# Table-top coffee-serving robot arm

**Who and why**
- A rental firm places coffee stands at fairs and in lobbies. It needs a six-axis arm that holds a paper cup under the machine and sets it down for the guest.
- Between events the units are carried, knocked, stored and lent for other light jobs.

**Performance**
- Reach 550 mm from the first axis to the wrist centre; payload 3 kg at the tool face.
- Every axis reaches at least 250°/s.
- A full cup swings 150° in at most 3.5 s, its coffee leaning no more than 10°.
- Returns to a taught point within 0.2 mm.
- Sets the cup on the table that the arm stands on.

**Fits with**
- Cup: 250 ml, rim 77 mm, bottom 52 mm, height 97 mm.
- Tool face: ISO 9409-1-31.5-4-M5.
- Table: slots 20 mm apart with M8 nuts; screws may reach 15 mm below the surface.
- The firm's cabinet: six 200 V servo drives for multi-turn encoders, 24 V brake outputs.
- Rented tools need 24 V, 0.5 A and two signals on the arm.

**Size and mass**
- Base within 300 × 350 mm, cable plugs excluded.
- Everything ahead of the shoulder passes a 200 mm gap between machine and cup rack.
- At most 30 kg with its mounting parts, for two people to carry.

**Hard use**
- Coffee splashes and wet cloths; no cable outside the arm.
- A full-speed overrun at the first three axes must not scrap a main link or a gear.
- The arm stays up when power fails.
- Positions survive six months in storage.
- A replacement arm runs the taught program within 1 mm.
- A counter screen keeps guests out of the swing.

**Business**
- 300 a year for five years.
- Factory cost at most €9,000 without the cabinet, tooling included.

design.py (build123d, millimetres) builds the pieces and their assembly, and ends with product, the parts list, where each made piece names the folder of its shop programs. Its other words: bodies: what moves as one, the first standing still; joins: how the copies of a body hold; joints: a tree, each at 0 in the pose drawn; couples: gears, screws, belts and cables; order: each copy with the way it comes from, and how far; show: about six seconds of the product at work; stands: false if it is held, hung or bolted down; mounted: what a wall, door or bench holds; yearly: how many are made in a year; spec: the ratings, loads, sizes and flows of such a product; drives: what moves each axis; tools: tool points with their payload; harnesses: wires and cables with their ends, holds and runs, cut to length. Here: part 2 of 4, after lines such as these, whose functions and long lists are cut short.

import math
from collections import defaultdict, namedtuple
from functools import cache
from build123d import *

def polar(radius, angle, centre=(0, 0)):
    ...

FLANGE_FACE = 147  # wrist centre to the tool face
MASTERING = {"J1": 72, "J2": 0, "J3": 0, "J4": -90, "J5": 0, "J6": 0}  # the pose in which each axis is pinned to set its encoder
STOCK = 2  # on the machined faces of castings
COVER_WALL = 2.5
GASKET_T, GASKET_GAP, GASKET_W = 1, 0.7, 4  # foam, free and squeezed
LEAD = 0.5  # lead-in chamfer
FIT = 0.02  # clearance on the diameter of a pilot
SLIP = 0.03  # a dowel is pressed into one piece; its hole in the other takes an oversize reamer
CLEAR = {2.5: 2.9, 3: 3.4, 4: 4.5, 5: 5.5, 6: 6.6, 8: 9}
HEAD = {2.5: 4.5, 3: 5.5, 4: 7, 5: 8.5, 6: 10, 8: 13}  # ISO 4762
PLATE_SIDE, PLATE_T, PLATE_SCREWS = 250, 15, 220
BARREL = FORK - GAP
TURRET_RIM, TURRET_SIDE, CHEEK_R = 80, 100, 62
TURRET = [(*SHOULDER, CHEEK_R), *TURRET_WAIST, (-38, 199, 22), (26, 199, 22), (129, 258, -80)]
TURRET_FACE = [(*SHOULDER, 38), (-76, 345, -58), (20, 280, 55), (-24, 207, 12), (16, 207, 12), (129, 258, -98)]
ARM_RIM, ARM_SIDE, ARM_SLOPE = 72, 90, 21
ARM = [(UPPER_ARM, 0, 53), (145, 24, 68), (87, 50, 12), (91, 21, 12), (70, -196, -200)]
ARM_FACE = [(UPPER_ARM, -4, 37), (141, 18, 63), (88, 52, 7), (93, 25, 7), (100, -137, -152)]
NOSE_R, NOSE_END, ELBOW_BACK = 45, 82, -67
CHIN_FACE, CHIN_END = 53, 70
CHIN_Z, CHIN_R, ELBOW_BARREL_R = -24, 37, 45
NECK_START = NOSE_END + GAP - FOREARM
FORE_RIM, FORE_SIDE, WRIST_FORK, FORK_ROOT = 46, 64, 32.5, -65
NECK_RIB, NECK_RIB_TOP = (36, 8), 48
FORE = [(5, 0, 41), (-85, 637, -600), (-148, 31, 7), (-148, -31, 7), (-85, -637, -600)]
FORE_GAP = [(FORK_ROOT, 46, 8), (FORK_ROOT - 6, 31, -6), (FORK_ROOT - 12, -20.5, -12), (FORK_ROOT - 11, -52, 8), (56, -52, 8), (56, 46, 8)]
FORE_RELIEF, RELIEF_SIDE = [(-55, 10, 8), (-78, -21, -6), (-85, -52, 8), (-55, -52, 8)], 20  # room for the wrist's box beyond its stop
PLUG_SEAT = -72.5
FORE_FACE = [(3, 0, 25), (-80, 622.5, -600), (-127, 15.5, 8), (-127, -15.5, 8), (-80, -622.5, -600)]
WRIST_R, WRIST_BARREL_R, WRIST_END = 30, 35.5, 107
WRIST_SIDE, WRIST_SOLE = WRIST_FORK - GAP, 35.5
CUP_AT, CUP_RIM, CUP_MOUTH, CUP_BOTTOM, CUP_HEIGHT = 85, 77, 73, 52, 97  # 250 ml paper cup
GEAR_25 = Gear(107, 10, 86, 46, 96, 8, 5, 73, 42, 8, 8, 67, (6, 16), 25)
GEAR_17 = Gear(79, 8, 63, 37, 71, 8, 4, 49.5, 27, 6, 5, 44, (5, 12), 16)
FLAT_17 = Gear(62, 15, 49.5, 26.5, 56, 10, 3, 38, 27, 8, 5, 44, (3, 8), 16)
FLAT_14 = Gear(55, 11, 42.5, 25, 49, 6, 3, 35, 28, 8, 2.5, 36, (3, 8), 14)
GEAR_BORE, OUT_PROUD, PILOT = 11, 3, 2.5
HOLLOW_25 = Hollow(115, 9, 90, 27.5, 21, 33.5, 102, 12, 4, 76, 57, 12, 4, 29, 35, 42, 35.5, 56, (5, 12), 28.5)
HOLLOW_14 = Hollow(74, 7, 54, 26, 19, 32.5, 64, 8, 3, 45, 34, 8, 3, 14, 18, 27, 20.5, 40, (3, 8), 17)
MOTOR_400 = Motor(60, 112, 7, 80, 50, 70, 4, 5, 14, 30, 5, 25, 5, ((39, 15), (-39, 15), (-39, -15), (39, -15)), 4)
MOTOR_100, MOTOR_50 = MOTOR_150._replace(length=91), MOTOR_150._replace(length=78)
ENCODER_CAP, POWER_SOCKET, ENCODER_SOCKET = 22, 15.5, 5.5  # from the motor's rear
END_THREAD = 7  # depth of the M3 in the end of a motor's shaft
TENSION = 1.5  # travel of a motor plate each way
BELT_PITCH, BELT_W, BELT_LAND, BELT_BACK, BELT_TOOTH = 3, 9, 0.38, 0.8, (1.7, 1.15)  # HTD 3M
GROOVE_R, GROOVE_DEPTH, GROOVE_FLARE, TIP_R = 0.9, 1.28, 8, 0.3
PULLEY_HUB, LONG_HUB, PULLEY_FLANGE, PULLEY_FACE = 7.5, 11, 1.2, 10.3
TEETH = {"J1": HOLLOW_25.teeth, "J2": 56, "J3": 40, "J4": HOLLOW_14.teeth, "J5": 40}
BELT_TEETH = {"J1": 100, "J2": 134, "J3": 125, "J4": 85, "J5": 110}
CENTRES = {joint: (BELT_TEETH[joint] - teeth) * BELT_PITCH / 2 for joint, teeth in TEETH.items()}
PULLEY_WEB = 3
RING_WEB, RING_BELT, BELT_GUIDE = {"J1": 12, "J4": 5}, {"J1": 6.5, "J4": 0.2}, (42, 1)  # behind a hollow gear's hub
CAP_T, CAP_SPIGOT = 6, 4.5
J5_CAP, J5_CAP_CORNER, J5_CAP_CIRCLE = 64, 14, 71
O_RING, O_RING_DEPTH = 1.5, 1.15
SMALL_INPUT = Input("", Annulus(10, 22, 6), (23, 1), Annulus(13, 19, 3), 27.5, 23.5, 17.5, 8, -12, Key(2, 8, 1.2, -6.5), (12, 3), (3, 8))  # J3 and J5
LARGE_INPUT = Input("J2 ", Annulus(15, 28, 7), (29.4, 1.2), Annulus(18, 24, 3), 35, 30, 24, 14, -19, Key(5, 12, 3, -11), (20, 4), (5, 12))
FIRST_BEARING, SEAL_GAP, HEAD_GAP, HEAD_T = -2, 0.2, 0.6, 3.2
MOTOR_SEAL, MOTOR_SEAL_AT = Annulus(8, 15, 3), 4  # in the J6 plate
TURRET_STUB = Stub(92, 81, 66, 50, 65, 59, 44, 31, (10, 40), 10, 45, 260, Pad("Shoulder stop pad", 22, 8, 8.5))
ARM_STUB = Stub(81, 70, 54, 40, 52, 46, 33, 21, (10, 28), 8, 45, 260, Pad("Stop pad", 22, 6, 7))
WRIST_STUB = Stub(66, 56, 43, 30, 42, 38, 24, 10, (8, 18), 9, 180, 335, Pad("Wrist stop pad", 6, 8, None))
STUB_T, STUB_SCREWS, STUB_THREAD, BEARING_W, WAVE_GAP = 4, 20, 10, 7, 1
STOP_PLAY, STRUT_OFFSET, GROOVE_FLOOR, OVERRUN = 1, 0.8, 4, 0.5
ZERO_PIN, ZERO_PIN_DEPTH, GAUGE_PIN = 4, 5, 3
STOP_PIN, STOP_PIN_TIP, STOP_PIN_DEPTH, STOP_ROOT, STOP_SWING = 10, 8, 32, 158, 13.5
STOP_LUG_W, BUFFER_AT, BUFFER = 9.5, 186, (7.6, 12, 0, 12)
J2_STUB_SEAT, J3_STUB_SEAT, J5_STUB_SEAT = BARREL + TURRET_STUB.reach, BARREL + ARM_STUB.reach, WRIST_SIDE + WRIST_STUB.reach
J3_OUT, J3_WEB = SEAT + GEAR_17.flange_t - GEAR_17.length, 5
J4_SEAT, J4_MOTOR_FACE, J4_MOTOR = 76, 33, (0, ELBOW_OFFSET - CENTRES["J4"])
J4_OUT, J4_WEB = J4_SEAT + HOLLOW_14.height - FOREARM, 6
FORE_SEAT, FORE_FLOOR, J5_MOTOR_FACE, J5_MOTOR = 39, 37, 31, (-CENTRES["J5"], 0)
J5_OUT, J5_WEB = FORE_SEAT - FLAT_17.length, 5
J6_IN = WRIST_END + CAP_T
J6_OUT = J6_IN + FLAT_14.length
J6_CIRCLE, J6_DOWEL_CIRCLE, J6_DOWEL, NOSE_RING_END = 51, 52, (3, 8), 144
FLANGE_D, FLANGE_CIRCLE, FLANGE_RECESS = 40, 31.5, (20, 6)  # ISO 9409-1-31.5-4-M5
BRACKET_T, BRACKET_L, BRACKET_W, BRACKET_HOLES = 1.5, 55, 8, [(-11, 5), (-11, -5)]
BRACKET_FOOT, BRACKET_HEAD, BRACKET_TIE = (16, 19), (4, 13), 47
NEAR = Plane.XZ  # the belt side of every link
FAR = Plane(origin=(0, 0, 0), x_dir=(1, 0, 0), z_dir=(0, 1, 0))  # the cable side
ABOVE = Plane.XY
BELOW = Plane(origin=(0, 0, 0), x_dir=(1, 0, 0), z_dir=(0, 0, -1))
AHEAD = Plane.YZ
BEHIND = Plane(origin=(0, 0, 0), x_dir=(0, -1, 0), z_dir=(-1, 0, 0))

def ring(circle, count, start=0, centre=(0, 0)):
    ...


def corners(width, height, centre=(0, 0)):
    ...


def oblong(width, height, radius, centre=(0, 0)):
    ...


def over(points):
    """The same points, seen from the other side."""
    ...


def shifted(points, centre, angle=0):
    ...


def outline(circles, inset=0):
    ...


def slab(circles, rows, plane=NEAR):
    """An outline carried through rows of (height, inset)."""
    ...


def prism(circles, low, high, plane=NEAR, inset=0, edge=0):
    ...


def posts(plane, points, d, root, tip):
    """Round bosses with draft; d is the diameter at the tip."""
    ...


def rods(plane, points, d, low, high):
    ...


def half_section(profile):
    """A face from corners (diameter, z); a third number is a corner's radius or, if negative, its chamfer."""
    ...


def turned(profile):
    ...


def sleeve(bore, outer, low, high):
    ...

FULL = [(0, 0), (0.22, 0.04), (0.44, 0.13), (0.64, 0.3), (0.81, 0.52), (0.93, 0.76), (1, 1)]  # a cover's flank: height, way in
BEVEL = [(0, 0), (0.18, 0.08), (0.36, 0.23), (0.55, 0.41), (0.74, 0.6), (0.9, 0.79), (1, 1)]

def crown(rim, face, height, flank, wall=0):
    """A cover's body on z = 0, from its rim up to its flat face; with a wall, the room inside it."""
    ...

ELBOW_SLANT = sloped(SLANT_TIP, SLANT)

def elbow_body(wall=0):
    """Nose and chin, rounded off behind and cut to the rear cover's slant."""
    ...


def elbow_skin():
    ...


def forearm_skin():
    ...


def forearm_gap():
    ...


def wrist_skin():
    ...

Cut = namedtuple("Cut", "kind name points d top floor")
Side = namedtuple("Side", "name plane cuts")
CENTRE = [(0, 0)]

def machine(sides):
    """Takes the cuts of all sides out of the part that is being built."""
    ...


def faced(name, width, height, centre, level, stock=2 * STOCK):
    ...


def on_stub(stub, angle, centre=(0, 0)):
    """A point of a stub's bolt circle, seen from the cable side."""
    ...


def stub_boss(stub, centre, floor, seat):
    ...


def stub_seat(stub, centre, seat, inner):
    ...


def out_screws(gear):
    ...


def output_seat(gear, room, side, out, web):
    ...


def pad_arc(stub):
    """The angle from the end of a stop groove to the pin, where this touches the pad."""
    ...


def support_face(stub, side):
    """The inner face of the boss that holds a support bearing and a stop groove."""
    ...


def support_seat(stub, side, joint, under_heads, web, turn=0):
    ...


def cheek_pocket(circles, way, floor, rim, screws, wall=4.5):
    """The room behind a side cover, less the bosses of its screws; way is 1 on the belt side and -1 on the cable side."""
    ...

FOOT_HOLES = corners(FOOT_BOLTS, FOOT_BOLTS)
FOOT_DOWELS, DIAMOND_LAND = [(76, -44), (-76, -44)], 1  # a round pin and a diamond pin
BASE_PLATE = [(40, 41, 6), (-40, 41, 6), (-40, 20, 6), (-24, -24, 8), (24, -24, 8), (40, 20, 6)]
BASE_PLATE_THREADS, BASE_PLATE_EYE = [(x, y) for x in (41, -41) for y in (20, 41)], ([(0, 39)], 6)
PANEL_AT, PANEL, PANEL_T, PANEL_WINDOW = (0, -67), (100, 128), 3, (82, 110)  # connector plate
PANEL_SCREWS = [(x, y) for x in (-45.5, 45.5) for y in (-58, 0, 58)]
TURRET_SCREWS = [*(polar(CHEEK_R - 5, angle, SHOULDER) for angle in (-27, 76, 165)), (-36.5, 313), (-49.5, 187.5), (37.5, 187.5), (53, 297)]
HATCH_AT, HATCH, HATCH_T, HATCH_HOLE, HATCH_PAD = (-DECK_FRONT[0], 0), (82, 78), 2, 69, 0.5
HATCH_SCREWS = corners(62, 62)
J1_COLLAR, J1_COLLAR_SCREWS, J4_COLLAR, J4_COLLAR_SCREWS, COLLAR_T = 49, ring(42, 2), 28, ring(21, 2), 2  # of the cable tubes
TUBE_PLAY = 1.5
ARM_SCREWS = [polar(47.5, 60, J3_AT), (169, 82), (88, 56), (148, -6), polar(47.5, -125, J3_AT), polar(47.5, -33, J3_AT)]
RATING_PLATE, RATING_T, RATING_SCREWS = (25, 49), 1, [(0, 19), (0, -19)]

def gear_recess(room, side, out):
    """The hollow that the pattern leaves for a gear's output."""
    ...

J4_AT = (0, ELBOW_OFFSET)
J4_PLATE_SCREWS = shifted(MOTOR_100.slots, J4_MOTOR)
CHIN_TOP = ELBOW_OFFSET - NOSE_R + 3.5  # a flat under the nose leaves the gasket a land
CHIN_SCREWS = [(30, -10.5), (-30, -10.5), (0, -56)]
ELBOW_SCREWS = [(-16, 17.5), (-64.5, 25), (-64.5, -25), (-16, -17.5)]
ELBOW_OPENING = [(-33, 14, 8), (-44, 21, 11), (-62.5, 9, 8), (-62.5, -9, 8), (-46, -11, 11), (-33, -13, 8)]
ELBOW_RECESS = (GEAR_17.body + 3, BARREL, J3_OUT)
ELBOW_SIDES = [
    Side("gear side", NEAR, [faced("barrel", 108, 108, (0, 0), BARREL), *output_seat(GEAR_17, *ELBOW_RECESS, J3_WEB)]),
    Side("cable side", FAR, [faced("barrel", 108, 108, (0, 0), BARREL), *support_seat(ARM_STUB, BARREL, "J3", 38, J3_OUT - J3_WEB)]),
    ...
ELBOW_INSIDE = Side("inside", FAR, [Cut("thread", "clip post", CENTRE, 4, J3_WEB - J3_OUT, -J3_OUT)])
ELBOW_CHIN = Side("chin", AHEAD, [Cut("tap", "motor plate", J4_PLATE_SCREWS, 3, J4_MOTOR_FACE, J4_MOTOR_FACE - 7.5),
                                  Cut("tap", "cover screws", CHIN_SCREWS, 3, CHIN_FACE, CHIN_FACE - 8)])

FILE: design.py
@cache
def elbow_core():
    with BuildPart() as core:
        add(elbow_body(4))
        add(prism([(0, 10, CHIN_R - 4.2), (0, CHIN_Z, CHIN_R - 4.2)], 0, CHIN_FACE - 3.5, AHEAD))
        add(prism(oblong(70, 12, 2, (0, CHIN_TOP - 2.5)), CHIN_FACE - 3.5, NOSE_END, AHEAD), mode=Mode.SUBTRACT)  # behind the flat
        add(prism(oblong(100, 50, 4, (0, -43)), J4_MOTOR_FACE - 6.5, J4_MOTOR_FACE - 1.5, AHEAD), mode=Mode.SUBTRACT)  # the motor's wall
        add(posts(AHEAD, J4_PLATE_SCREWS, 8, J4_MOTOR_FACE - 2, J4_MOTOR_FACE + 1.5) + posts(AHEAD, CHIN_SCREWS, 7.5, CHIN_FACE - 2, CHIN_FACE - 13), mode=Mode.SUBTRACT)
        add(posts(NEAR, CENTRE, 74, BARREL, J3_OUT - 1.5) + posts(FAR, CENTRE, 88, BARREL, support_face(ARM_STUB, BARREL)), mode=Mode.SUBTRACT)
        add(posts(NEAR, CENTRE, 60, BARREL, J3_OUT - J3_WEB - 1.4), mode=Mode.SUBTRACT)
        add(prism(oblong(45, 43.5, 7, J4_MOTOR), J4_MOTOR_FACE - 8, CHIN_FACE + 2 * STOCK, AHEAD))
        add(rods(AHEAD, [J4_AT], HOLLOW_14.body - 2 * STOCK, 55, NOSE_END))
        add(rods(AHEAD, [J4_AT], HOLLOW_14.flange - 1, J4_SEAT + STOCK, NOSE_END + 2 * STOCK))
        add(rods(FAR, CENTRE, ARM_STUB.shoulder - 2 * STOCK, 30, BARREL + 2 * STOCK))
        add(prism(ELBOW_OPENING, -9, 2 * STOCK, ELBOW_SLANT))
    return core.part


def make_elbow():
    with BuildPart() as elbow:
        add(elbow_skin())
        add([elbow_core(), gear_recess(*ELBOW_RECESS)], mode=Mode.SUBTRACT)
        machine([*ELBOW_SIDES, ELBOW_INSIDE, ELBOW_CHIN])
    return elbow.part


# ---------------------------------------------------------------- forearm
FORE_SCREWS = [(41, 0), (-54, 33), (-149, 31), (-149, -31), (-54, -33)]
J5_PLATE_SCREWS = shifted(MOTOR_50.slots, J5_MOTOR, 90)
FORE_CLIPS, FORE_EARTH = [(-98, 27), (-50, 17)], (-45, -14)
USER_AT, USER_LEVEL = (-75, -18), 36.5
J5_CAP_CORNERS, J5_CAP_SCREWS = corners(J5_CAP - 2 * J5_CAP_CORNER, J5_CAP - 2 * J5_CAP_CORNER), ring(J5_CAP_CIRCLE, 4, 45)
NECK_HOLE = (-170, 0)
FORE_SIDES = [
    Side("belt side", NEAR, [
        faced("cover rim", 214, 106, (-50, 0), FORE_RIM),
        Cut("window", "cap seat", J5_CAP_CORNERS, 2 * J5_CAP_CORNER + 1, FORE_RIM, FORE_SEAT),
        Cut("seat", "gear bore", CENTRE, FLAT_17.flange, FORE_SEAT, WRIST_FORK - 0.5),
        Cut("window", "seats of the motor plate", corners(7, 55, J5_MOTOR), 11, FORE_RIM, J5_MOTOR_FACE),
        Cut("thread", "cap screws", J5_CAP_SCREWS, 4, FORE_SEAT, WRIST_FORK),
        Cut("thread", "motor plate", J5_PLATE_SCREWS, 3, J5_MOTOR_FACE, J5_MOTOR_FACE - 6.5),
        Cut("dowel", "zero gauge", [NECK_HOLE], GAUGE_PIN, NECK_RIB_TOP, NECK_RIB_TOP - ZERO_PIN_DEPTH),
        Cut("tap", "cover screws", FORE_SCREWS, 3, FORE_RIM, FORE_RIM - 7.5)]),
    Side("cable side", FAR, [
        faced("cover rim", 224, 106, (-55, 0), FORE_RIM),
        *stub_seat(WRIST_STUB, (0, 0), J5_STUB_SEAT, WRIST_FORK),
        Cut("tap", "cable clips and earth screw", over([*FORE_CLIPS, FORE_EARTH]), 4, FORE_RIM, FORE_RIM - 8.5),
        Cut("tap", "cover screws", FORE_SCREWS, 3, FORE_RIM, FORE_RIM - 7.5)]),
    Side("neck", BEHIND, [
        faced("neck", 108, 108, (0, 0), -NECK_START),
        *output_seat(HOLLOW_14, HOLLOW_14.flange + 6, -NECK_START, -J4_OUT, J4_WEB),
        Cut("pocket", "room for the input shaft", CENTRE, J4_COLLAR - 2, -J4_OUT, -J4_OUT - 1.5),
        Cut("ream", "tube seat", CENTRE, HOLLOW_14.bore - TUBE_PLAY, -J4_OUT - 1.5, -J4_OUT - J4_WEB - 1),
        Cut("thread", "tube screws", J4_COLLAR_SCREWS, 3, -J4_OUT - 1.5, -J4_OUT - J4_WEB - STOCK)]),
    Side("fork", AHEAD, [
        Cut("spot", "plug seat", CENTRE, 46, FORK_ROOT, PLUG_SEAT),
        Cut("spot", "driver hole", CENTRE, 42, PLUG_SEAT, PLUG_SEAT - 7),
        Cut("spot", "face under the output screws", CENTRE, 41, J4_OUT + J4_WEB + 1.6, J4_OUT + J4_WEB)]),
    Side("top", ABOVE, [
        Cut("spot", "user socket", [USER_AT], 15, USER_LEVEL + 2, USER_LEVEL),
        Cut("thread", "user socket", [USER_AT], 10, USER_LEVEL, USER_LEVEL - 5)])]


@cache
def forearm_core():
    web = J4_OUT + J4_WEB + 1.6
    with BuildPart() as core:
        add(prism(FORE, 5 - FORE_FLOOR, FORE_FLOOR - 5, inset=3.8, edge=2))
        add(AHEAD * turned([(0, web), (68, web, 3), (68, -157, 3), (60, -152), (60, -148), (0, -148)]))
        add(prism(oblong(84, 90, 4, (J5_MOTOR[0] + 3, 0)), J5_MOTOR_FACE - 6.5, FORE_RIM, edge=3), mode=Mode.SUBTRACT)
        add(slab(oblong(64, 63, 8, (J5_MOTOR[0] - 2, 0)), [(J5_MOTOR_FACE - 1.5, 0.4), (FORE_FLOOR + 3, 0.2)]))  # the motor plate's well
        add(prism(FORE_GAP, -50, 50, inset=-4), mode=Mode.SUBTRACT)
        add(prism(FORE_RELIEF, -RELIEF_SIDE - 3.5, RELIEF_SIDE + 6, inset=-3.5), mode=Mode.SUBTRACT)
        add(rods(AHEAD, CENTRE, 49.6, PLUG_SEAT - 4, FORK_ROOT), mode=Mode.SUBTRACT)
        add([cheek_pocket(FORE, way, FORE_FLOOR, FORE_RIM, FORE_SCREWS, 3.8) for way in (1, -1)])
        add(prism(oblong(48, 45, 6, J5_MOTOR), 20, J5_MOTOR_FACE))
        add(prism(oblong(66, 52, 6, (-103, 0)), -FORE_FLOOR - 1, -25))
        add([prism(oblong(J5_CAP, J5_CAP, J5_CAP_CORNER), FORE_FLOOR - 1, FORE_SEAT + STOCK, inset=-0.4), *posts(NEAR, J5_PLATE_SCREWS, 8, J5_MOTOR_FACE - 2, J5_MOTOR_FACE + 1.5)], mode=Mode.SUBTRACT)
        add([stub_boss(WRIST_STUB, (0, 0), FORE_FLOOR, J5_STUB_SEAT), *posts(FAR, over([*FORE_CLIPS, FORE_EARTH]), 10, FORE_FLOOR - 1, FORE_RIM + STOCK)], mode=Mode.SUBTRACT)
        add(rods(NEAR, CENTRE, FLAT_17.flange - 2 * STOCK, 30, FORE_SEAT + 4) + rods(FAR, CENTRE, WRIST_STUB.pilot - 2 * STOCK, 30, J5_STUB_SEAT + 4))
        add(rods(AHEAD, CENTRE, 38, PLUG_SEAT - 8, FORK_ROOT + 2))
        add(forearm_gap())
    return core.part


def neck_core():
    return posts(AHEAD, CENTRE, HOLLOW_14.flange + 1, NECK_START - 2 * STOCK, J4_OUT - PILOT - STOCK)[0]


def make_forearm():
    with BuildPart() as forearm:
        add(forearm_skin())
        add([forearm_core(), neck_core()], mode=Mode.SUBTRACT)
        machine(FORE_SIDES)
    return forearm.part


# ---------------------------------------------------------------- wrist
WRIST_SCREWS, WRIST_EARTH = [(9.5, 0), (38, 12), (38, -12), (92.5, 0)], (78, 0)
WRIST_BORE, WRIST_SLOT = oblong(43, 43.5, 12), oblong(56, 16, 7, (42.5, 0))
WRIST_ZERO = (86, 0)  # a gauge reaches from here to the flange's dowel hole in the mastering pose
J6_DOWELS, MOTOR_ROOM_END = ring(J6_DOWEL_CIRCLE, 2, -15), WRIST_END - MOTOR_50.length - 0.7
WRIST_RECESS = (FLAT_17.body + 2, FORE_SEAT - FLAT_17.flange_t - 1, J5_OUT)
WRIST_MOUTH = (FLAT_17.flange + 2, WRIST_SIDE, WRIST_RECESS[1] - PILOT)
WRIST_SIDES = [
    Side("gear side", NEAR, [
        faced("barrel", 84, 84, (0, 0), WRIST_SIDE),
        Cut("pocket", "room for the gear's flange", CENTRE, *WRIST_MOUTH[:2], WRIST_RECESS[1]),
        *output_seat(FLAT_17, *WRIST_RECESS, J5_WEB)]),
    Side("cable side", FAR, [
        faced("barrel", 84, 84, (0, 0), WRIST_SIDE),
        *support_seat(WRIST_STUB, WRIST_SIDE, "J5", 37, J5_OUT - J5_WEB),
        Cut("dowel", "zero gauge", [WRIST_ZERO], GAUGE_PIN, WRIST_R, WRIST_R - ZERO_PIN_DEPTH)]),
    Side("front", AHEAD, [
        faced("motor plate seat", 80, 80, (0, 0), WRIST_END),
        Cut("window", "room for the motor's flange", corners(28, 28), 15, WRIST_END, WRIST_END - 11.5),
        Cut("window", "room for the motor", corners(22, 22), 19, WRIST_END - 11.5, MOTOR_ROOM_END),
        Cut("dowel", "plate dowels", J6_DOWELS, J6_DOWEL[0], WRIST_END, WRIST_END - J6_DOWEL[1] / 2),
        Cut("tap", "plate screws", ring(J6_CIRCLE, 4), 3, WRIST_END, WRIST_END - 8.5)]),
    Side("sole", BELOW, [
        faced("cover face", 130, 70, (45, 0), WRIST_SOLE, 2.5),
        Cut("tap", "earth screw", [WRIST_EARTH], 4, WRIST_SOLE, WRIST_SOLE - 7),
        Cut("tap", "cover screws", WRIST_SCREWS, 3, WRIST_SOLE, WRIST_SOLE - 7.5)])]
WRIST_INSIDE = Side("inside", FAR, [Cut("thread", "clip post", CENTRE, 4, J5_WEB - J5_OUT, -J5_OUT)])


@cache
def wrist_core():
    inner, far, near = 2 * WRIST_BARREL_R - 9, -support_face(WRIST_STUB, WRIST_SIDE), J5_OUT - J5_WEB - 1.6
    with BuildPart() as core:
        add(NEAR * turned([(0, far), (inner, far, 3), (inner, near, 3), (0, near)]))
        add(prism(oblong(27, 43, 4), 27.5, 52, AHEAD, edge=2))
        add(prism(oblong(17, 42, 4, (4, 0)), 12, 32, AHEAD))
        add(prism(WRIST_BORE, 48, WRIST_END + 2 * STOCK, AHEAD))
        add(prism(WRIST_SLOT, 12, WRIST_SOLE + 5, BELOW))
        add(rods(FAR, CENTRE, WRIST_STUB.shoulder - 2 * STOCK, 15, WRIST_SIDE + 2 * STOCK))
    return core.part


def make_wrist():
    with BuildPart() as wrist:
        add(wrist_skin())
        add([wrist_core(), gear_recess(*WRIST_MOUTH) + gear_recess(*WRIST_RECESS)], mode=Mode.SUBTRACT)
        machine([*WRIST_SIDES, WRIST_INSIDE])
    return wrist.part


# ---------------------------------------------------------------- covers and gaskets
# A cover stands on z = 0; the pips round its screws reach through the gasket to the casting.
FINE_HOLE, COARSE_HOLE = 3.2, 3.6  # ISO 273 for M3; the long covers take the coarse size for their shrinkage
Cover = namedtuple("Cover", "rim face height flank screws hole", defaults=(FINE_HOLE,))
COVER_SEAT, COVER_BOSS, COVER_SINK, PIP_WALL = 3, 9, 6.2, 1.1


def both_sides(circles):
    return circles + [(x, -y, r) for x, y, r in reversed(circles)]


TURRET_COVER = Cover(TURRET, TURRET_FACE, TURRET_SIDE - TURRET_RIM - GASKET_GAP, FULL, TURRET_SCREWS, COARSE_HOLE)
ARM_COVER = Cover(ARM, ARM_FACE, ARM_SIDE - ARM_RIM - GASKET_GAP, BEVEL, ARM_SCREWS, COARSE_HOLE)
FORK_COVER = Cover(FORE, FORE_FACE, FORE_SIDE - FORE_RIM - GASKET_GAP, BEVEL, FORE_SCREWS, COARSE_HOLE)
ELBOW_COVER = Cover(both_sides([(-12.5, 9, 11), (-42, 15, 24.5), (-58, 16, 17.5)]), both_sides([(-18, 8, 8), (-40, 14, 20), (-53, 15, 14)]), 7.5, BEVEL, ELBOW_SCREWS)
WRIST_COVER = Cover(oblong(96, 34, 4, (52, 0)), oblong(93, 31, 4, (52, 0)), 7 - GASKET_GAP, FULL, WRIST_SCREWS)
CHIN_COVER = Cover([*((*screw, 6.5) for screw in CHIN_SCREWS[:2]), (0, CHIN_Z, CHIN_R - 0.2)], [(26, -10.5, 5.6), (-26, -10.5, 5.6), (0, -25.5, 20.5)],
                   CHIN_END - CHIN_FACE - GASKET_GAP, FULL, CHIN_SCREWS)


def cover_skin(cover):
    with BuildPart() as skin:
        add(crown(*cover[:4]))
        add(posts(ABOVE, cover.screws, COVER_SINK, cover.height + 1, COVER_SEAT), mode=Mode.SUBTRACT)
    return skin.part


def shell_of(cover):
    with BuildPart() as room:
        add(crown(*cover[:4], COVER_WALL))
        add(posts(ABOVE, cover.screws, COVER_BOSS, cover.height, -1), mode=Mode.SUBTRACT)
    with BuildPart() as shell:
        add(cover_skin(cover))
        add(room.solids().sort_by(SortBy.VOLUME)[-1], mode=Mode.SUBTRACT)
        add(rods(ABOVE, cover.screws, cover.hole + 2 * PIP_WALL, -GASKET_GAP, 1))
        add(posts(ABOVE, cover.screws, cover.hole, -1, COVER_SEAT), mode=Mode.SUBTRACT)
    return shell.part


def other_hand(part):
    with BuildPart() as mirrored:
        add(part)
        mirror(about=Plane.XZ, mode=Mode.REPLACE)
    return mirrored.part


def gasket_of(rim, screws, hole):
    with BuildPart() as gasket:
        with BuildSketch():
            add(outline(rim))
            add(outline([(x, y, r if r < 0 else max(r, GASKET_W + 0.5)) for x, y, r in rim], GASKET_W), mode=Mode.SUBTRACT)
            with Locations(screws):
                Circle(COVER_BOSS / 2)
                Circle(hole / 2, mode=Mode.SUBTRACT)
            add(outline(rim, 0.2), mode=Mode.INTERSECT)
        extrude(amount=GASKET_T)
    return gasket.part


def gasket_under(cover):
    return gasket_of(cover.rim, cover.screws, cover.hole + 2 * PIP_WALL + 0.2)


@cache
def make_turret_belt_cover():
    return shell_of(TURRET_COVER)


def make_turret_cable_cover():
    return other_hand(make_turret_belt_cover())


@cache
def make_arm_belt_cover():
    return shell_of(ARM_COVER)


def make_arm_cable_cover():
    return other_hand(make_arm_belt_cover())


def make_fork_cover():
    return shell_of(FORK_COVER)


def make_elbow_cover():
    return shell_of(ELBOW_COVER)


def make_chin_cover():
    return shell_of(CHIN_COVER)


def make_wrist_cover():
    return shell_of(WRIST_COVER)


def make_turret_gasket():
    return gasket_under(TURRET_COVER)


def make_arm_gasket():
    return gasket_under(ARM_COVER)


def make_fork_gasket():
    return gasket_under(FORK_COVER)


def make_wrist_gasket():
    return gasket_under(WRIST_COVER)


def make_elbow_gasket():
    return gasket_under(ELBOW_COVER)


def make_chin_gasket():
    return gasket_under(CHIN_COVER)


# ---------------------------------------------------------------- turned pieces
# A profile about z, its grooves (bore, outside, from, to), what the mill cuts afterwards, and the teeth of its bar.
Round = namedtuple("Round", "profile grooves sides teeth", defaults=((), (), 0))
O_RING_AT, EDGE = 2, -0.3
CHUCKED = 11  # length of a sawn blank that is held and then faced off


def tip_d(teeth):
    return round(teeth * BELT_PITCH / math.pi - 2 * BELT_LAND, 1)


@cache
def toothed_section(teeth):
    """HTD 3M: round roots, flared flanks and rounded tips."""
    with BuildSketch() as section:
        Circle(tip_d(teeth) / 2)
        gap = outline([(0, 0, GROOVE_R), (1, 0, GROOVE_R + math.sin(math.radians(GROOVE_FLARE)))])
        with PolarLocations(tip_d(teeth) / 2 - GROOVE_DEPTH + GROOVE_R, teeth):
            add(gap, mode=Mode.SUBTRACT)
        fillet(section.vertices().group_by(SortBy.DISTANCE, tol_digits=2)[-1], TIP_R)
    return section.sketch.face()


def round_piece(piece):
    with BuildPart() as body:
        revolve(Plane.XZ * half_section(piece.profile), Axis.Z)
        if piece.teeth:
            extrude(Pos(0, 0, -25) * toothed_section(piece.teeth), amount=50, dir=(0, 0, 1), mode=Mode.INTERSECT)
        for groove in piece.grooves:
            add(sleeve(*groove), mode=Mode.SUBTRACT)
        machine(piece.sides)
    return body.part


def o_ring_groove(gear, middle):
    return gear.spigot - 2 * O_RING_DEPTH, gear.spigot + 1, middle - 1, middle + 1


def bearing_shoulder(size):
    return FIRST_BEARING + 2 * size.bearing.width + WAVE_GAP


def neck_end(size):
    return bearing_shoulder(size) + SEAL_GAP + size.seal.width


def pulley_seat(size):
    return neck_end(size) + HEAD_GAP + HEAD_T


def input_cap(gear, size, outer, cuts):
    """Closes a gear's input side and carries the two bearings and the seal of its input shaft."""
    bore, lip, end, (groove, clip) = size.bearing.outer, bearing_shoulder(size), neck_end(size), size.circlip
    return Round([(bore, -CAP_SPIGOT, -LEAD), (gear.spigot, -CAP_SPIGOT, -LEAD), (gear.spigot, 0), (outer, 0, EDGE), (outer, CAP_T, -LEAD),
                  (size.neck, CAP_T, 0.5), (size.neck, end, -LEAD), (size.seal.outer, end, EDGE), (size.seal.outer, lip), (bore, lip)],
                 [o_ring_groove(gear, -O_RING_AT), (bore - 1, groove, FIRST_BEARING - clip - 0.1, FIRST_BEARING)], [Side("holes", ABOVE, cuts)])  # DIN 472


def cap_holes(circle, count, thread):
    return Cut("hole", "cap screws", ring(circle, count), CLEAR[thread], CAP_T, 0)


def sunk_holes(name, points):
    return [Cut("spot", f"heads of the {name}", points, 6, CAP_T, CAP_T - SUNK), Cut("hole", name, points, CLEAR[3], CAP_T, 0)]


J6_GEAR_TURN, SUNK = 15, 3.2
SHOULDER_CAP = input_cap(GEAR_25, LARGE_INPUT, GEAR_25.flange, [cap_holes(*GEAR_25[4:7])])
ELBOW_CAP = input_cap(GEAR_17, SMALL_INPUT, GEAR_17.flange, [cap_holes(*GEAR_17[4:7])])
WRIST_CAP = input_cap(FLAT_17, SMALL_INPUT, GEAR_17.flange, [
    Cut("contour", "outline", J5_CAP_CORNERS, 2 * J5_CAP_CORNER, CAP_T, 0),
    Cut("hole", "cap screws", J5_CAP_SCREWS, CLEAR[4], CAP_T, 0), *sunk_holes("gear screws", ring(FLAT_17.circle, FLAT_17.count))])
J6_PLATE = Round(
    [(MOTOR_50.pilot, 0, -LEAD), (2 * WRIST_R, 0, EDGE), (2 * WRIST_R, CAP_T, -LEAD), (FLAT_14.spigot, CAP_T), (FLAT_14.spigot, CAP_T + CAP_SPIGOT, -LEAD),
     (MOTOR_SEAL.outer, CAP_T + CAP_SPIGOT, -LEAD), (MOTOR_SEAL.outer, MOTOR_SEAL_AT), (11, MOTOR_SEAL_AT), (11, 3), (MOTOR_50.pilot, 3)],
    [o_ring_groove(FLAT_14, CAP_T + O_RING_AT)],
    [Side("holes", ABOVE, [*sunk_holes("plate screws", ring(J6_CIRCLE, 4)), Cut("ream", "plate dowels", J6_DOWELS, J6_DOWEL[0] + SLIP, CAP_T, 0),
                           Cut("thread", "gear screws", ring(FLAT_14.circle, FLAT_14.count, J6_GEAR_TURN), FLAT_14.thread, CAP_T, 0),
                           Cut("thread", "motor screws", ring(MOTOR_50.circle, 2, 45), 4, CAP_T, 0)])])

WAVE_END = -12
HUB_FLOOR, HUB_END, HUB_D = CAP_T - MOTOR_50.reach, -21, 14  # J6: the hub rests on the end of the motor's shaft


def input_shaft(size, stock=0):
    """Hub seat, journal and the seal's hardened land are ground; stock is what the lathe leaves on their diameters."""
    seat, journal, land = size.seat + stock, size.bearing.bore + stock, size.seal.bore + stock
    end, step, shoulder, top, key = size.hub_end + 0.5, FIRST_BEARING + 0.2, bearing_shoulder(size), pulley_seat(size), size.key
    tip, keyway = top + PULLEY_WEB - LEAD, [(key.at + way * (key.length - key.width) / 2, 0) for way in (-1, 1)]
    return Round([(0, end), (seat, end, -LEAD), (seat, step), (journal, step, EDGE), (journal, shoulder), (land, shoulder, -LEAD), (land, top - HEAD_T, 0.5),
                  (size.head, top - HEAD_T, EDGE), (size.head, top, EDGE), (size.seat - FIT, top), (size.seat - FIT, tip, -LEAD), (0, tip)], [],
                 [Side("head", ABOVE, [Cut("thread", "pulley screws", ring(size.circle, 4), 3, top, top - HEAD_T)]),
                  Side("end", BELOW, [Cut("tap", "end screw", CENTRE, size.screw[0], -end, -end - 2 * size.screw[0])]),
                  Side("keyway", AHEAD.rotated((90, 0, 0)), [Cut("slot", "keyway", keyway, key.width, seat / 2, size.seat / 2 - key.depth)])])


def cup_pulley(teeth, size):
    """Reaches over the cap's neck, so that the belt pulls close to the bearings."""
    rim, bore, floor = tip_d(teeth) + 1, size.neck + 2, pulley_seat(size)
    top = floor + PULLEY_WEB
    return Round([(bore, CAP_T + 1, EDGE), (rim, CAP_T + 1), (rim, top), (size.seat, top), (size.seat, floor, -LEAD), (bore, floor, 0.5)], [],
                 [Side("web", ABOVE, [Cut("sink", "shaft screws", ring(size.circle, 4), CLEAR[3], top, floor)])], teeth)


def ring_pulley(unit, web, lead=0):
    """Sits on the input end of a hollow gear; a chamfer leads in a belt that is slid on."""
    rim = tip_d(unit.teeth) + 1
    return Round([(unit.bore, -web), (rim, -web, -lead) if lead else (rim, -web), (rim, 5.5), (unit.hub, 5.5, -LEAD), (unit.hub, 0), (unit.bore, 0)], [],
                 [Side("web", BELOW, [Cut("hole", "screws", ring(unit.hub_circle, 6), CLEAR[3], web, 0)])], unit.teeth)


def hollow_stub(stub, cheek):
    """Carries the support bearing opposite a gear; the harness runs through it. Its flange shuts the stop pin in."""
    end = -stub.reach - BEARING_W
    return Round([(stub.bore, end, 1.5), (stub.journal, end, -LEAD), (stub.journal, -stub.reach), (stub.journal + 3, -stub.reach), (stub.journal + 3, -cheek, 0.5),
                  (stub.pilot - FIT, -cheek, -LEAD), (stub.pilot - FIT, 0), (stub.flange, 0, EDGE), (stub.flange, STUB_T, -LEAD), (stub.bore, STUB_T, 3)], [],
                 [Side("holes", BELOW, [Cut("hole", "stub screws", ring(stub.circle, 4, STUB_SCREWS), CLEAR[4], 0, -STUB_T),
                                        Cut("thread", "plug of the zero pin hole", over(on_stub(stub, stub.zero_at)), 6, 0, -STUB_T)])])


def cable_tube(unit, bore, collar, screws, length):
    """Keeps the harness off a hollow gear's spinning shaft; the collar's underside is z = 0, and both mouths are rounded."""
    d = unit.bore - TUBE_PLAY - 0.1
    return Round([(bore, -length, 0.4 * (d - bore)), (d, -length), (d, 0), (collar, 0), (collar, COLLAR_T, EDGE), (bore, COLLAR_T, 1.8)], [],
                 [Side("collar", ABOVE, [Cut("hole", "tube screws", screws, CLEAR[3], COLLAR_T, 0)])])


CUP_PULLEY, SHOULDER_PULLEY = cup_pulley(TEETH["J3"], SMALL_INPUT), cup_pulley(TEETH["J2"], LARGE_INPUT)
J1_PULLEY, J4_PULLEY = ring_pulley(HOLLOW_25, RING_WEB["J1"], 1.5), ring_pulley(HOLLOW_14, RING_WEB["J4"])
SHOULDER_STUB, LARGE_STUB, SMALL_STUB = hollow_stub(TURRET_STUB, 5), hollow_stub(ARM_STUB, 5), hollow_stub(WRIST_STUB, 4)
J1_TUBE, J4_TUBE = cable_tube(HOLLOW_25, 24, J1_COLLAR, J1_COLLAR_SCREWS, 80), cable_tube(HOLLOW_14, 10.4, J4_COLLAR, J4_COLLAR_SCREWS, 69)
SEAL_D, SEAL_W, NOSE_RING_D, NOSE_RING_L = 47, 4, 57, NOSE_RING_END - J6_IN
NOSE_SKIRT, NOSE_SCREW_AT, NOSE_SCREWS = FLAT_14.flange_t + 4, 6, (0, 270)
NOSE_RING = Round(
    [(FLAT_14.flange + 0.1, 0, EDGE), (NOSE_RING_D, 0), (NOSE_RING_D, NOSE_RING_L, -2), (SEAL_D, NOSE_RING_L, -LEAD), (SEAL_D, NOSE_RING_L - SEAL_W),
     (FLAT_14.body + FIT, NOSE_RING_L - SEAL_W), (FLAT_14.body + FIT, NOSE_SKIRT, -LEAD), (FLAT_14.flange + 0.1, NOSE_SKIRT)], [],
    [Side("skirt", Plane(Rot(0, 0, angle) * AHEAD.location), [Cut("hole", "ring screw", [(0, NOSE_SCREW_AT)], CLEAR[3], NOSE_RING_D / 2, FLAT_14.flange / 2)]) for angle in NOSE_SCREWS])
FLANGE_T, FLANGE_WEB = FLANGE_FACE - J6_OUT, 4.5
FLANGE_SLIP = 0.07  # round the gear's dowel; J6 is mastered on the flange itself
TOOL_SCREWS, TOOL_DOWEL = ring(FLANGE_CIRCLE, 4, 45), [(0, FLANGE_CIRCLE / 2)]
TOOL_FLANGE = Round(
    [(0, 0), (FLAT_14.out, 0), (FLAT_14.out, -PILOT, EDGE), (FLANGE_D, -PILOT, -LEAD), (FLANGE_D, FLANGE_T, -LEAD), (FLANGE_RECESS[0], FLANGE_T, -LEAD),
     (FLANGE_RECESS[0], FLANGE_T - FLANGE_RECESS[1]), (0, FLANGE_T - FLANGE_RECESS[1])], [],
    [Side("holes", ABOVE, [Cut("spot", "heads of the output screws", out_screws(FLAT_14), 5, FLANGE_T, FLANGE_WEB),
                           Cut("hole", "output screws", out_screws(FLAT_14), CLEAR[2.5], FLANGE_WEB, 0),
                           Cut("thread", "tool screws", TOOL_SCREWS, 5, FLANGE_T, -PILOT), Cut("ream", "tool dowel", TOOL_DOWEL, 5, FLANGE_T, -PILOT),
                           Cut("ream", "output dowel", [(0, -FLAT_14.dowel_r)], FLAT_14.dowel[0] + FLANGE_SLIP, FLANGE_T, 0)])])


def make_shoulder_cap():
    return round_piece(SHOULDER_CAP)


def make_elbow_cap():
    return round_piece(ELBOW_CAP)


def make_wrist_cap():
    return round_piece(WRIST_CAP)

def make_j6_plate():
    return round_piece(J6_PLATE)


def make_input_shaft():
    return round_piece(input_shaft(SMALL_INPUT))


def make_j2_input_shaft():
    return round_piece(input_shaft(LARGE_INPUT))


def stop_pin_profile(d):
    shoulder = BUFFER_AT - STOP_ROOT
    return [(0, -STOP_PIN_DEPTH), (d, -STOP_PIN_DEPTH, (STOP_PIN_TIP - d) / 2), (d, shoulder), (STOP_PIN_TIP, shoulder), (STOP_PIN_TIP, shoulder + BUFFER[3], -LEAD), (0, shoulder + BUFFER[3])]


def make_stop_pin():
    return turned(stop_pin_profile(STOP_PIN + FIT))


def make_cup_pulley():
    return round_piece(CUP_PULLEY)


def make_shoulder_pulley():
    return round_piece(SHOULDER_PULLEY)


def make_j1_pulley():
    return round_piece(J1_PULLEY)


def make_j4_pulley():
    return round_piece(J4_PULLEY)


def make_shoulder_stub():
    return round_piece(SHOULDER_STUB)


def make_large_stub():
    return round_piece(LARGE_STUB)


def make_small_stub():
    return round_piece(SMALL_STUB)


def make_j1_tube():
    return round_piece(J1_TUBE)


def make_j4_tube():
    return round_piece(J4_TUBE)


def make_nose_ring():
    return round_piece(NOSE_RING)


def make_tool_flange():
    return round_piece(TOOL_FLANGE)


# ---------------------------------------------------------------- plates and sheet metal
TABLE_SCREWS, TABLE_SINK = corners(PLATE_SCREWS, PLATE_SCREWS), 7
PLATE_SIDES = [Side("top", ABOVE, [
    Cut("spot", "heads of the table screws", TABLE_SCREWS, 15, PLATE_T, PLATE_T - TABLE_SINK),
    Cut("hole", "table screws", TABLE_SCREWS, CLEAR[8], PLATE_T - TABLE_SINK, 0),
    Cut("hole", "drain", CENTRE, CLEAR[8], PLATE_T, 0),
    Cut("thread", "foot bolts", FOOT_HOLES, 8, PLATE_T, 0),
    Cut("dowel", "foot dowels", FOOT_DOWELS, 6, PLATE_T, PLATE_T - 8)])]
Socket = namedtuple("Socket", "at flange screws tail shell pins pin")
SOCKETS = {"power": Socket((-21, 29), 36.5, 29.4, 30, 31.8, CENTRE + ring(8, 8) + ring(15, 14) + ring(22, 18), 1),  # MIL-DTL-26482, shell 20
           "signal": Socket((21, 29), 31, 24.6, 20.6, 24.8, CENTRE + ring(4.6, 6) + ring(9.2, 12) + ring(13.8, 18), 0.8)}  # MIL-DTL-38999 series I, shell 15
SOCKET_HOLES = [p for socket in SOCKETS.values() for p in corners(socket.screws, socket.screws, socket.at)]
BOARD, BOARD_T, BOARD_AT, BOARD_HOLES, STANDOFF = (72, 46), 1.6, (0, -23), corners(63, 37), (4.2, 8)
LID, LID_T, LID_WINDOW, LID_SCREWS, PANEL_EARTH = (84, 66), 2, (75, 49), corners(56, 57), (0, 49.5)
PANEL_THREADS = SOCKET_HOLES + shifted(LID_SCREWS, BOARD_AT)
ZERO_PLATE_R, ZERO_PLATE_T, ZERO_PLATE_H, ZERO_PLATE_ARC, ZERO_PLATE_AT = 77.1, 1.5, 21, 34, MASTERING["J1"] - 90
CELL_AT = (0, 4)
CELL_PEGS = shifted([(-23.2, 6), (23.2, -6)], CELL_AT)  # of the AA holder


def flat_piece(face, thickness, *holes):
    with BuildPart() as piece:
        with BuildSketch():
            add(face)
            for points, d in holes:
                with Locations(points):
                    Circle(d / 2, mode=Mode.SUBTRACT)
        extrude(amount=thickness)
    return piece.part


def make_adapter_plate():
    with BuildPart() as plate:
        with BuildSketch():
            Rectangle(PLATE_SIDE, PLATE_SIDE)
        extrude(amount=PLATE_T)
        machine(PLATE_SIDES)
    return plate.part


def motor_holes(motor):
    return (CENTRE, motor.pilot + 0.2), (ring(motor.circle, 4, 45), motor.thread)


def motor_plate(motor, width, height, corner):
    """Slides in its slots to tension the belt"""
    with BuildSketch() as face:
        RectangleRounded(width, height, corner)
        SlotCenterToCenter(2 * motor.slots[0][0], 11.5)
        with Locations(*motor.slots):
            SlotCenterToCenter(2 * TENSION, CLEAR[motor.slot_thread], rotation=90, mode=Mode.SUBTRACT)
    return flat_piece(face.sketch, motor.plate_t, *motor_holes(motor))


def make_large_motor_plate():
    return motor_plate(MOTOR_400, 90, 64, 14)


def make_base_motor_plate():
    return flat_piece(outline(BASE_PLATE), MOTOR_400.plate_t, *motor_holes(MOTOR_400), (BASE_PLATE_THREADS, 4), BASE_PLATE_EYE)


def make_small_motor_plate():
    return motor_plate(MOTOR_50, 42, 42, 7)


def end_washer(size):
    """Thick enough to span the hub's bore under the end screw's full preload"""
    with BuildSketch() as disc:
        Circle(size.washer[0] / 2)
    return flat_piece(disc.sketch, size.washer[1], (CENTRE, CLEAR[size.screw[0]]))


def make_end_washer():
    return end_washer(SMALL_INPUT)


def make_j2_end_washer():
    return end_washer(LARGE_INPUT)


def bracket_strip(start):
    """The leg of a cable bracket, flat, from the bend's outer face at x = start; its head keeps the tie on."""
    with BuildSketch() as strip:
        with Locations((start + BRACKET_L, 0)):
            RectangleRounded(*BRACKET_HEAD, 1.5, align=(Align.MAX, Align.CENTER))
            Rectangle(BRACKET_L - 2 * BRACKET_T, BRACKET_W, align=(Align.MAX, Align.CENTER))
    return strip.sketch


def bracket_foot():
    with BuildSketch() as foot:
        with Locations((-BRACKET_FOOT[0], 0)):
            RectangleRounded(10, BRACKET_FOOT[1], 2, align=(Align.MIN, Align.CENTER))
            Rectangle(BRACKET_FOOT[0] - 2 * BRACKET_T, BRACKET_W, align=(Align.MIN, Align.CENTER))
        with Locations(BRACKET_HOLES):
            Circle(CLEAR[3] / 2, mode=Mode.SUBTRACT)
    return foot.sketch


def make_cable_bracket():
    with BuildPart() as bracket:
        extrude(bracket_foot(), amount=BRACKET_T)
        revolve(bracket.faces().sort_by(Axis.X)[-1], Axis((-2 * BRACKET_T, 0, 2 * BRACKET_T), (0, -1, 0)), 90)
        extrude(Rot(0, -90, 0) * bracket_strip(0), amount=BRACKET_T)
    return bracket.part


def frame_of(outer, window):
    with BuildSketch() as frame:
        add(outline(outer))
        add(outline(window), mode=Mode.SUBTRACT)
    return frame.sketch


def make_connector_plate():
    return flat_piece(frame_of(oblong(*PANEL, 4), oblong(*LID_WINDOW, 3, BOARD_AT)), PANEL_T, (PANEL_SCREWS, CLEAR[3]),
                      *(([socket.at], socket.tail + 0.5) for socket in SOCKETS.values()), (PANEL_THREADS, 3), ([PANEL_EARTH], 4))


def make_connector_gasket():
    return flat_piece(frame_of(oblong(*PANEL, 4), oblong(*PANEL_WINDOW, 8)), GASKET_T, (PANEL_SCREWS, CLEAR[3]))


def make_battery_lid():
    return flat_piece(outline(oblong(*LID, 4)), LID_T, (LID_SCREWS, CLEAR[3]), (BOARD_HOLES, STANDOFF[0]))


def make_lid_gasket():
    return flat_piece(frame_of(oblong(*LID, 4), oblong(*LID_WINDOW, 3)), GASKET_T, (LID_SCREWS, CLEAR[3]))


def make_hatch():
    return flat_piece(outline(oblong(*HATCH, 10)), HATCH_T, (HATCH_SCREWS, CLEAR[3]))


def make_hatch_gasket():
    return flat_piece(outline(oblong(*HATCH, 10)), GASKET_T, (HATCH_SCREWS, CLEAR[3]), (CENTRE, HATCH_HOLE))


def make_belt_guide():
    """The rear flange of the J4 belt; the front one is on the motor's pulley"""
    with BuildSketch() as disc:
        Circle(BELT_GUIDE[0] / 2)
    return flat_piece(disc.sketch, BELT_GUIDE[1], (CENTRE, HOLLOW_14.bore), (ring(HOLLOW_14.hub_circle, 6), CLEAR[3]))


def make_rating_plate():
    return flat_piece(outline(oblong(*RATING_PLATE, 2)), RATING_T, (RATING_SCREWS, CLEAR[3]))


def make_zero_plate():
    with BuildPart() as plate:
        with BuildSketch(Plane.XZ):
            with Locations((ZERO_PLATE_R, 0)):
                Rectangle(ZERO_PLATE_T, ZERO_PLATE_H, align=Align.MIN)
        revolve(axis=Axis.Z, revolution_arc=ZERO_PLATE_ARC)
    return plate.part


def crush_pad(stub):
    """A heel that fills the round end of a stop groove, and a strut that cradles the pin and has room to swell"""
    chord = stub.circle * math.sin(math.radians(pad_arc(stub) / 2))
    with BuildPart() as pad:
        with BuildSketch():
            Circle((stub.pin[0] + STOP_PLAY - 0.4) / 2)
            with Locations((0, STRUT_OFFSET)):
                Rectangle(chord - 4, stub.pad.strut, align=(Align.MIN, Align.CENTER))
            with Locations((chord, 0)):
                Circle(stub.pin[0] / 2, mode=Mode.SUBTRACT)
        extrude(amount=stub.pad.thickness)
    return pad.part


def make_shoulder_stop_pad():
    return crush_pad(TURRET_STUB)


def make_stop_pad():
    return crush_pad(ARM_STUB)


def make_wrist_stop_pad():
    """Fills the round end of the stop groove, and is hollowed toward the pin"""
    width = WRIST_STUB.pin[0] + STOP_PLAY
    with BuildPart() as pad:
        with BuildSketch():
            with Locations((-width / 2, 0)):
                SlotOverall(1.7 * width, width - 0.4, align=(Align.MIN, Align.CENTER))
            with Locations((WRIST_STUB.pad.length - width / 2, 0)):
                Circle(0.7 * width, align=(Align.MIN, Align.CENTER), mode=Mode.SUBTRACT)
        extrude(amount=WRIST_STUB.pad.thickness)
    return pad.part


def make_battery_board():
    return flat_piece(outline(oblong(*BOARD, 3)), BOARD_T, (BOARD_HOLES, 3.2), (CELL_PEGS, 2.6))


# ---------------------------------------------------------------- cup holder: the tool face is x = 0, the cup stands along z
HOLDER_D, HOLDER_T, BLADE_T, BLADE_NECK, FORK_R, FORK_MOUTH, CUP_ABOVE = 52, 6, 5, 26, 42, 68, 7
RIB_T, RIB_END = 10.8, 48
FLARE_FROM, FLARE_L, FLARE, TINE_R = 12, 11, 20, 1  # the tips lead in a cup that stands up to 6 aside


def cup_d(z):
    return CUP_MOUTH - (CUP_MOUTH - CUP_BOTTOM) * (CUP_ABOVE - z) / CUP_HEIGHT


def make_cup_holder():
    waist = BLADE_NECK / 2 + 30
    with BuildPart() as holder:
        add(AHEAD * turned([(0, -4), (FLANGE_RECESS[0] - 0.2, -4, -LEAD), (FLANGE_RECESS[0] - 0.2, 0), (HOLDER_D, 0), (HOLDER_D, HOLDER_T, 1), (0, HOLDER_T)]))
        add(prism([(CUP_AT, 0, FORK_R), (25, waist, -30), (3, 17, 2), (3, -17, 2), (25, -waist, -30)], -BLADE_T / 2, BLADE_T / 2, ABOVE))
        with BuildSketch(AHEAD.offset(HOLDER_T)) as root:
            Rectangle(BLADE_NECK, RIB_T)
        with BuildSketch(AHEAD.offset(RIB_END)) as run_out:
            Rectangle(BLADE_NECK - 2, BLADE_T - 0.4)
        loft([root.sketch, run_out.sketch])
        split(bisect_by=AHEAD.offset(CUP_AT + FLARE_FROM), keep=Keep.BOTTOM)
        for side in (1, -1):  # the mouth clears the cup up to 70 over its foot
            heel = (CUP_AT + FLARE_FROM, side * (FORK_MOUTH / 2 + TINE_R))
            tine = [heel, polar(FLARE_L, side * FLARE, heel), polar(FORK_R - TINE_R - 0.1, side * 82, (CUP_AT, 0))]
            add(prism([(x, y, TINE_R) for x, y in tine[::side]], -BLADE_T / 2, BLADE_T / 2, ABOVE))
        with Locations((CUP_AT, 0, 0)):
            Cone(cup_d(-BLADE_T) / 2, cup_d(BLADE_T) / 2, 2 * BLADE_T, mode=Mode.SUBTRACT)
            Box(FLARE_FROM, FORK_MOUTH, 2 * BLADE_T, align=(Align.MIN, Align.CENTER, Align.CENTER), mode=Mode.SUBTRACT)
        machine([Side("disc", AHEAD, [Cut("sink", "tool screws", TOOL_SCREWS, 5.6, HOLDER_T, 0), Cut("hole", "tool dowel", TOOL_DOWEL, 5.2, HOLDER_T, 0)])])
    return holder.part


# ---------------------------------------------------------------- bought drive units
def make_gear_housing(gear):
    end, inner = OUT_PROUD - gear.length, gear.out + 0.6
    with BuildPart() as housing:
        add(turned([(inner, end), (gear.body - FIT, end, -LEAD), (gear.body - FIT, -gear.flange_t), (gear.flange - FIT, -gear.flange_t, EDGE),
                    (gear.flange - FIT, 0, EDGE), (gear.spigot, 0, -LEAD), (gear.spigot, -5), (inner, -5)]))
        add(rods(ABOVE, ring(gear.circle, gear.count), gear.thread if gear is FLAT_17 else CLEAR[gear.thread], -gear.flange_t, 0), mode=Mode.SUBTRACT)
        for angle in NOSE_SCREWS if gear is FLAT_14 else ():
            add(rods(Plane(Rot(0, 0, J6_GEAR_TURN - angle) * AHEAD.location), [(0, -NOSE_SCREW_AT)], 3, gear.flange / 2 - 6, gear.flange), mode=Mode.SUBTRACT)
    return housing.part


def make_gear_output(gear):
    """The flexspline with the inner ring of the crossed roller bearing."""
    with BuildPart() as output:
        add(turned([(GEAR_BORE, -gear.length), (gear.out - FIT, -gear.length, EDGE), (gear.out - FIT, -5.5), (gear.out - 2, -5.5), (gear.out - 2, -16), (GEAR_BORE, -16)]))
        add(rods(ABOVE, out_screws(gear), gear.out_thread, -gear.length, gear.out_thread + 4 - gear.length), mode=Mode.SUBTRACT)
        add(rods(ABOVE, [(0, gear.dowel_r)], gear.dowel[0], -gear.length, gear.dowel[1] / 2 - gear.length), mode=Mode.SUBTRACT)
        if gear is FLAT_14:
            add(rods(ABOVE, CENTRE, HUB_D + 2, -gear.length, 0), mode=Mode.SUBTRACT)
        if gear is GEAR_25:
            add(rods(ABOVE, CENTRE, 2 * LARGE_INPUT.seat, LARGE_INPUT.hub_end - 10, 0), mode=Mode.SUBTRACT)
    return output.part


def key_top(shaft, key):
    return shaft / 2 + 0.4 * key  # DIN 6885


def make_wave_generator(gear, size=SMALL_INPUT):
    bore, nose, key = size.seat, size.seal.bore, size.key.width
    with BuildPart() as generator:
        add(turned([(bore, WAVE_END), (gear.out - 2.6, WAVE_END, -LEAD), (gear.out - 2.6, -5.5, -LEAD), (nose, -5.5), (nose, FIRST_BEARING), (bore, FIRST_BEARING, EDGE)]))
        if size.hub_end < WAVE_END:
            add(sleeve(bore, bore + 10, size.hub_end, WAVE_END))
        if gear is FLAT_14:
            add(turned([(CLEAR[3], HUB_END), (HUB_D, HUB_END, -LEAD), (HUB_D, WAVE_END), (bore, WAVE_END), (bore, HUB_FLOOR), (CLEAR[3], HUB_FLOOR)]))
        Box(key_top(bore, key) + 0.1, key, -HUB_FLOOR, align=(Align.MIN, Align.CENTER, Align.MAX), mode=Mode.SUBTRACT)
    return generator.part


def make_hollow_housing(unit):
    with BuildPart() as housing:
        add(turned([(unit.shaft + 0.9, -unit.depth), (unit.body - FIT, -unit.depth, -0.8), (unit.body - FIT, 0), (unit.flange, 0), (unit.flange, unit.flange_t, -LEAD),
                    (unit.body, unit.flange_t), (unit.body, unit.height - 3, -0.8), (unit.out + 0.9, unit.height - 3), (unit.out + 0.9, 2), (unit.shaft + 0.9, 2)]))
        add(rods(ABOVE, ring(unit.circle, unit.count), CLEAR[unit.thread], 0, unit.flange_t), mode=Mode.SUBTRACT)
    return housing.part


def make_hollow_output(unit):
    with BuildPart() as output:
        add(turned([(unit.shaft + 0.9, 2.3), (unit.out - FIT, 2.3), (unit.out - FIT, unit.height, EDGE), (unit.shaft + 0.9, unit.height)]))
        add(rods(ABOVE, out_screws(unit), unit.out_thread, unit.height - 1.5 * unit.out_thread, unit.height), mode=Mode.SUBTRACT)
        add(rods(ABOVE, [(0, unit.dowel_r)], unit.dowel[0], unit.height - unit.dowel[1] / 2, unit.height), mode=Mode.SUBTRACT)
    return output.part


def make_hollow_shaft(unit):
    with BuildPart() as shaft:
        add(turned([(unit.bore, -unit.end), (unit.hub - FIT, -unit.end, -LEAD), (unit.hub - FIT, -unit.depth - 0.4), (unit.shaft, -unit.depth - 0.4),
                    (unit.shaft, unit.height + 1, -LEAD), (unit.bore, unit.height + 1, -LEAD)]))
        add(rods(ABOVE, ring(unit.hub_circle, 6), 3, -unit.end, 4.5 - unit.end), mode=Mode.SUBTRACT)
    return shaft.part


def rotor_body(motor, gap=0):
    """Shaft, brake disc and magnets."""
    shaft, magnets, disc, brake = motor.shaft + gap, motor.frame / 2 + 5 * gap, 0.7 * motor.frame + 5 * gap, ENCODER_CAP + 4 - motor.length
    return turned([(0, 8 - motor.length - gap), (shaft, 8 - motor.length - gap), (shaft, brake - gap), (disc, brake - gap), (disc, brake + 3 + gap), (shaft, brake + 3 + gap),
                   (shaft, brake + 20 - gap), (magnets, brake + 20 - gap), (magnets, gap - 12), (shaft, gap - 12), (shaft, motor.reach, -LEAD), (0, motor.reach)])


def make_motor_case(motor):
    """Stator, brake and encoder of a servo motor; the flange's face is z = 0, the two sockets look toward -y."""
    holes, side = ring(motor.circle, motor.count, 45), motor.frame
    relief = motor.circle / math.sqrt(2) - HEAD[motor.thread] - 1
    with BuildPart() as case:
        with BuildSketch():
            Rectangle(side, side)
            Circle(motor.corner / 2, mode=Mode.INTERSECT)
            with Locations(holes):
                Circle(CLEAR[motor.thread] / 2, mode=Mode.SUBTRACT)
        extrude(amount=-motor.flange_t)
        with BuildSketch():
            Rectangle(side, side)
            with Locations(corners(relief + side, relief + side)):
                RectangleRounded(side, side, 3.5, mode=Mode.SUBTRACT)
        extrude(amount=-motor.length)
        add(turned([(0, 0), (motor.pilot - FIT, 0), (motor.pilot - FIT, 2.5, -LEAD), (0, 2.5)]))
        add(rotor_body(motor, 0.1), mode=Mode.SUBTRACT)
        with Locations((0, -side / 2, POWER_SOCKET - motor.length)):
            Box(10.1, 12, 7.1, mode=Mode.SUBTRACT)  # Micro-Fit 2x3
        with Locations((0, -side / 2, ENCODER_SOCKET - motor.length)):
            Box(10.3, 6, 4.4, mode=Mode.SUBTRACT)  # JST GH 7
    return case.part


def make_motor_rotor(motor):
    with BuildPart() as rotor:
        add(rotor_body(motor))
        with BuildSketch(AHEAD):
            with Locations((0, motor.reach - 0.75 - motor.key_l / 2)):
                SlotOverall(motor.key_l, motor.key, rotation=90)
        extrude(amount=key_top(motor.shaft, motor.key))
        add(rods(ABOVE, CENTRE, 3, motor.reach - END_THREAD, motor.reach), mode=Mode.SUBTRACT)
    return rotor.part


def make_motor_pulley(teeth, motor, hub=PULLEY_HUB):
    """With the long hub it has one flange only, and slides into a belt that already hangs round the shaft."""
    low, hub_d, rim = hub + PULLEY_FLANGE, motor.shaft + 16, tip_d(teeth) + 4
    with BuildPart() as pulley:
        add(turned([(0, 0), (hub_d, 0, -LEAD), (hub_d, hub), (rim, hub), (rim, low), (0, low)]))
        extrude(Pos(0, 0, low) * toothed_section(teeth), amount=PULLEY_FACE, dir=(0, 0, 1))
        if hub != LONG_HUB:
            add(rods(ABOVE, CENTRE, rim, low + PULLEY_FACE, low + PULLEY_FACE + PULLEY_FLANGE))
        Cylinder(motor.shaft / 2, 50, mode=Mode.SUBTRACT)
        Box(key_top(motor.shaft, motor.key) + 0.1, motor.key, 50, align=(Align.MIN, Align.CENTER, Align.CENTER), mode=Mode.SUBTRACT)
        add(rods(AHEAD, [(0, hub / 2)], 4, 0, hub_d), mode=Mode.SUBTRACT)
        add(rods(FAR, [(0, -hub / 2)], 4, 0, hub_d), mode=Mode.SUBTRACT)
    return pulley.part


def make_belt(joint):
    """Round two like pulleys: the gear's at the origin, the motor's along x."""
    span, count = CENTRES[joint], BELT_TEETH[joint]
    half = count * BELT_PITCH / 2
    radius, foot, height = (half - span) / math.pi, BELT_TOOTH[0] / 2, BELT_TOOTH[1]

    def point(along, depth):
        along = (along + half) % (2 * half) - half
        straight = min(max(abs(along) - radius * math.pi / 2, 0), span)
        x, y = polar(radius - depth, 180 - math.degrees((abs(along) - straight) / radius), (straight, 0))
        return x, math.copysign(y, along)

    with BuildPart() as belt:
        with BuildSketch():
            with Locations((span / 2, 0)):
                SlotCenterToCenter(span, 2 * (radius + BELT_BACK))
            with BuildLine():
                for middle in range(0, count * BELT_PITCH, BELT_PITCH):
                    ThreePointArc(point(middle - foot, BELT_LAND), point(middle, BELT_LAND + height), point(middle + foot, BELT_LAND))
                    Line(point(middle + foot, BELT_LAND), point(middle + BELT_PITCH - foot, BELT_LAND))
            make_face(mode=Mode.SUBTRACT)
        extrude(amount=BELT_W / 2, both=True)
    return belt.part


# ---------------------------------------------------------------- standard parts
def ball_row(bore, outer, width, gap=0):
    with BuildPart() as row:
        with Locations((0, 0, width / 2)):
            Torus((bore + outer) / 4, (outer - bore) / 8 + gap)
    return row.part


def make_inner_ring(bore, outer, width):
    race = bore + 0.32 * (outer - bore)
    with BuildPart() as inner:
        add(turned([(bore, 0, EDGE), (race, 0), (race, width), (bore, width, EDGE)]))
        add(ball_row(bore, outer, width, 0.01), mode=Mode.SUBTRACT)
    return inner.part


def make_outer_ring(bore, outer, width):
    """With the balls and both seals."""
    race, rim = bore + 0.32 * (outer - bore) + 0.1, outer - 0.32 * (outer - bore)
    with BuildPart() as ring_and_seals:
        add(turned([(race, 0.3), (rim, 0.3), (rim, 0), (outer, 0, EDGE), (outer, width, EDGE), (rim, width), (rim, width - 0.3), (race, width - 0.3)]))
        add(ball_row(bore, outer, width))
    return ring_and_seals.part
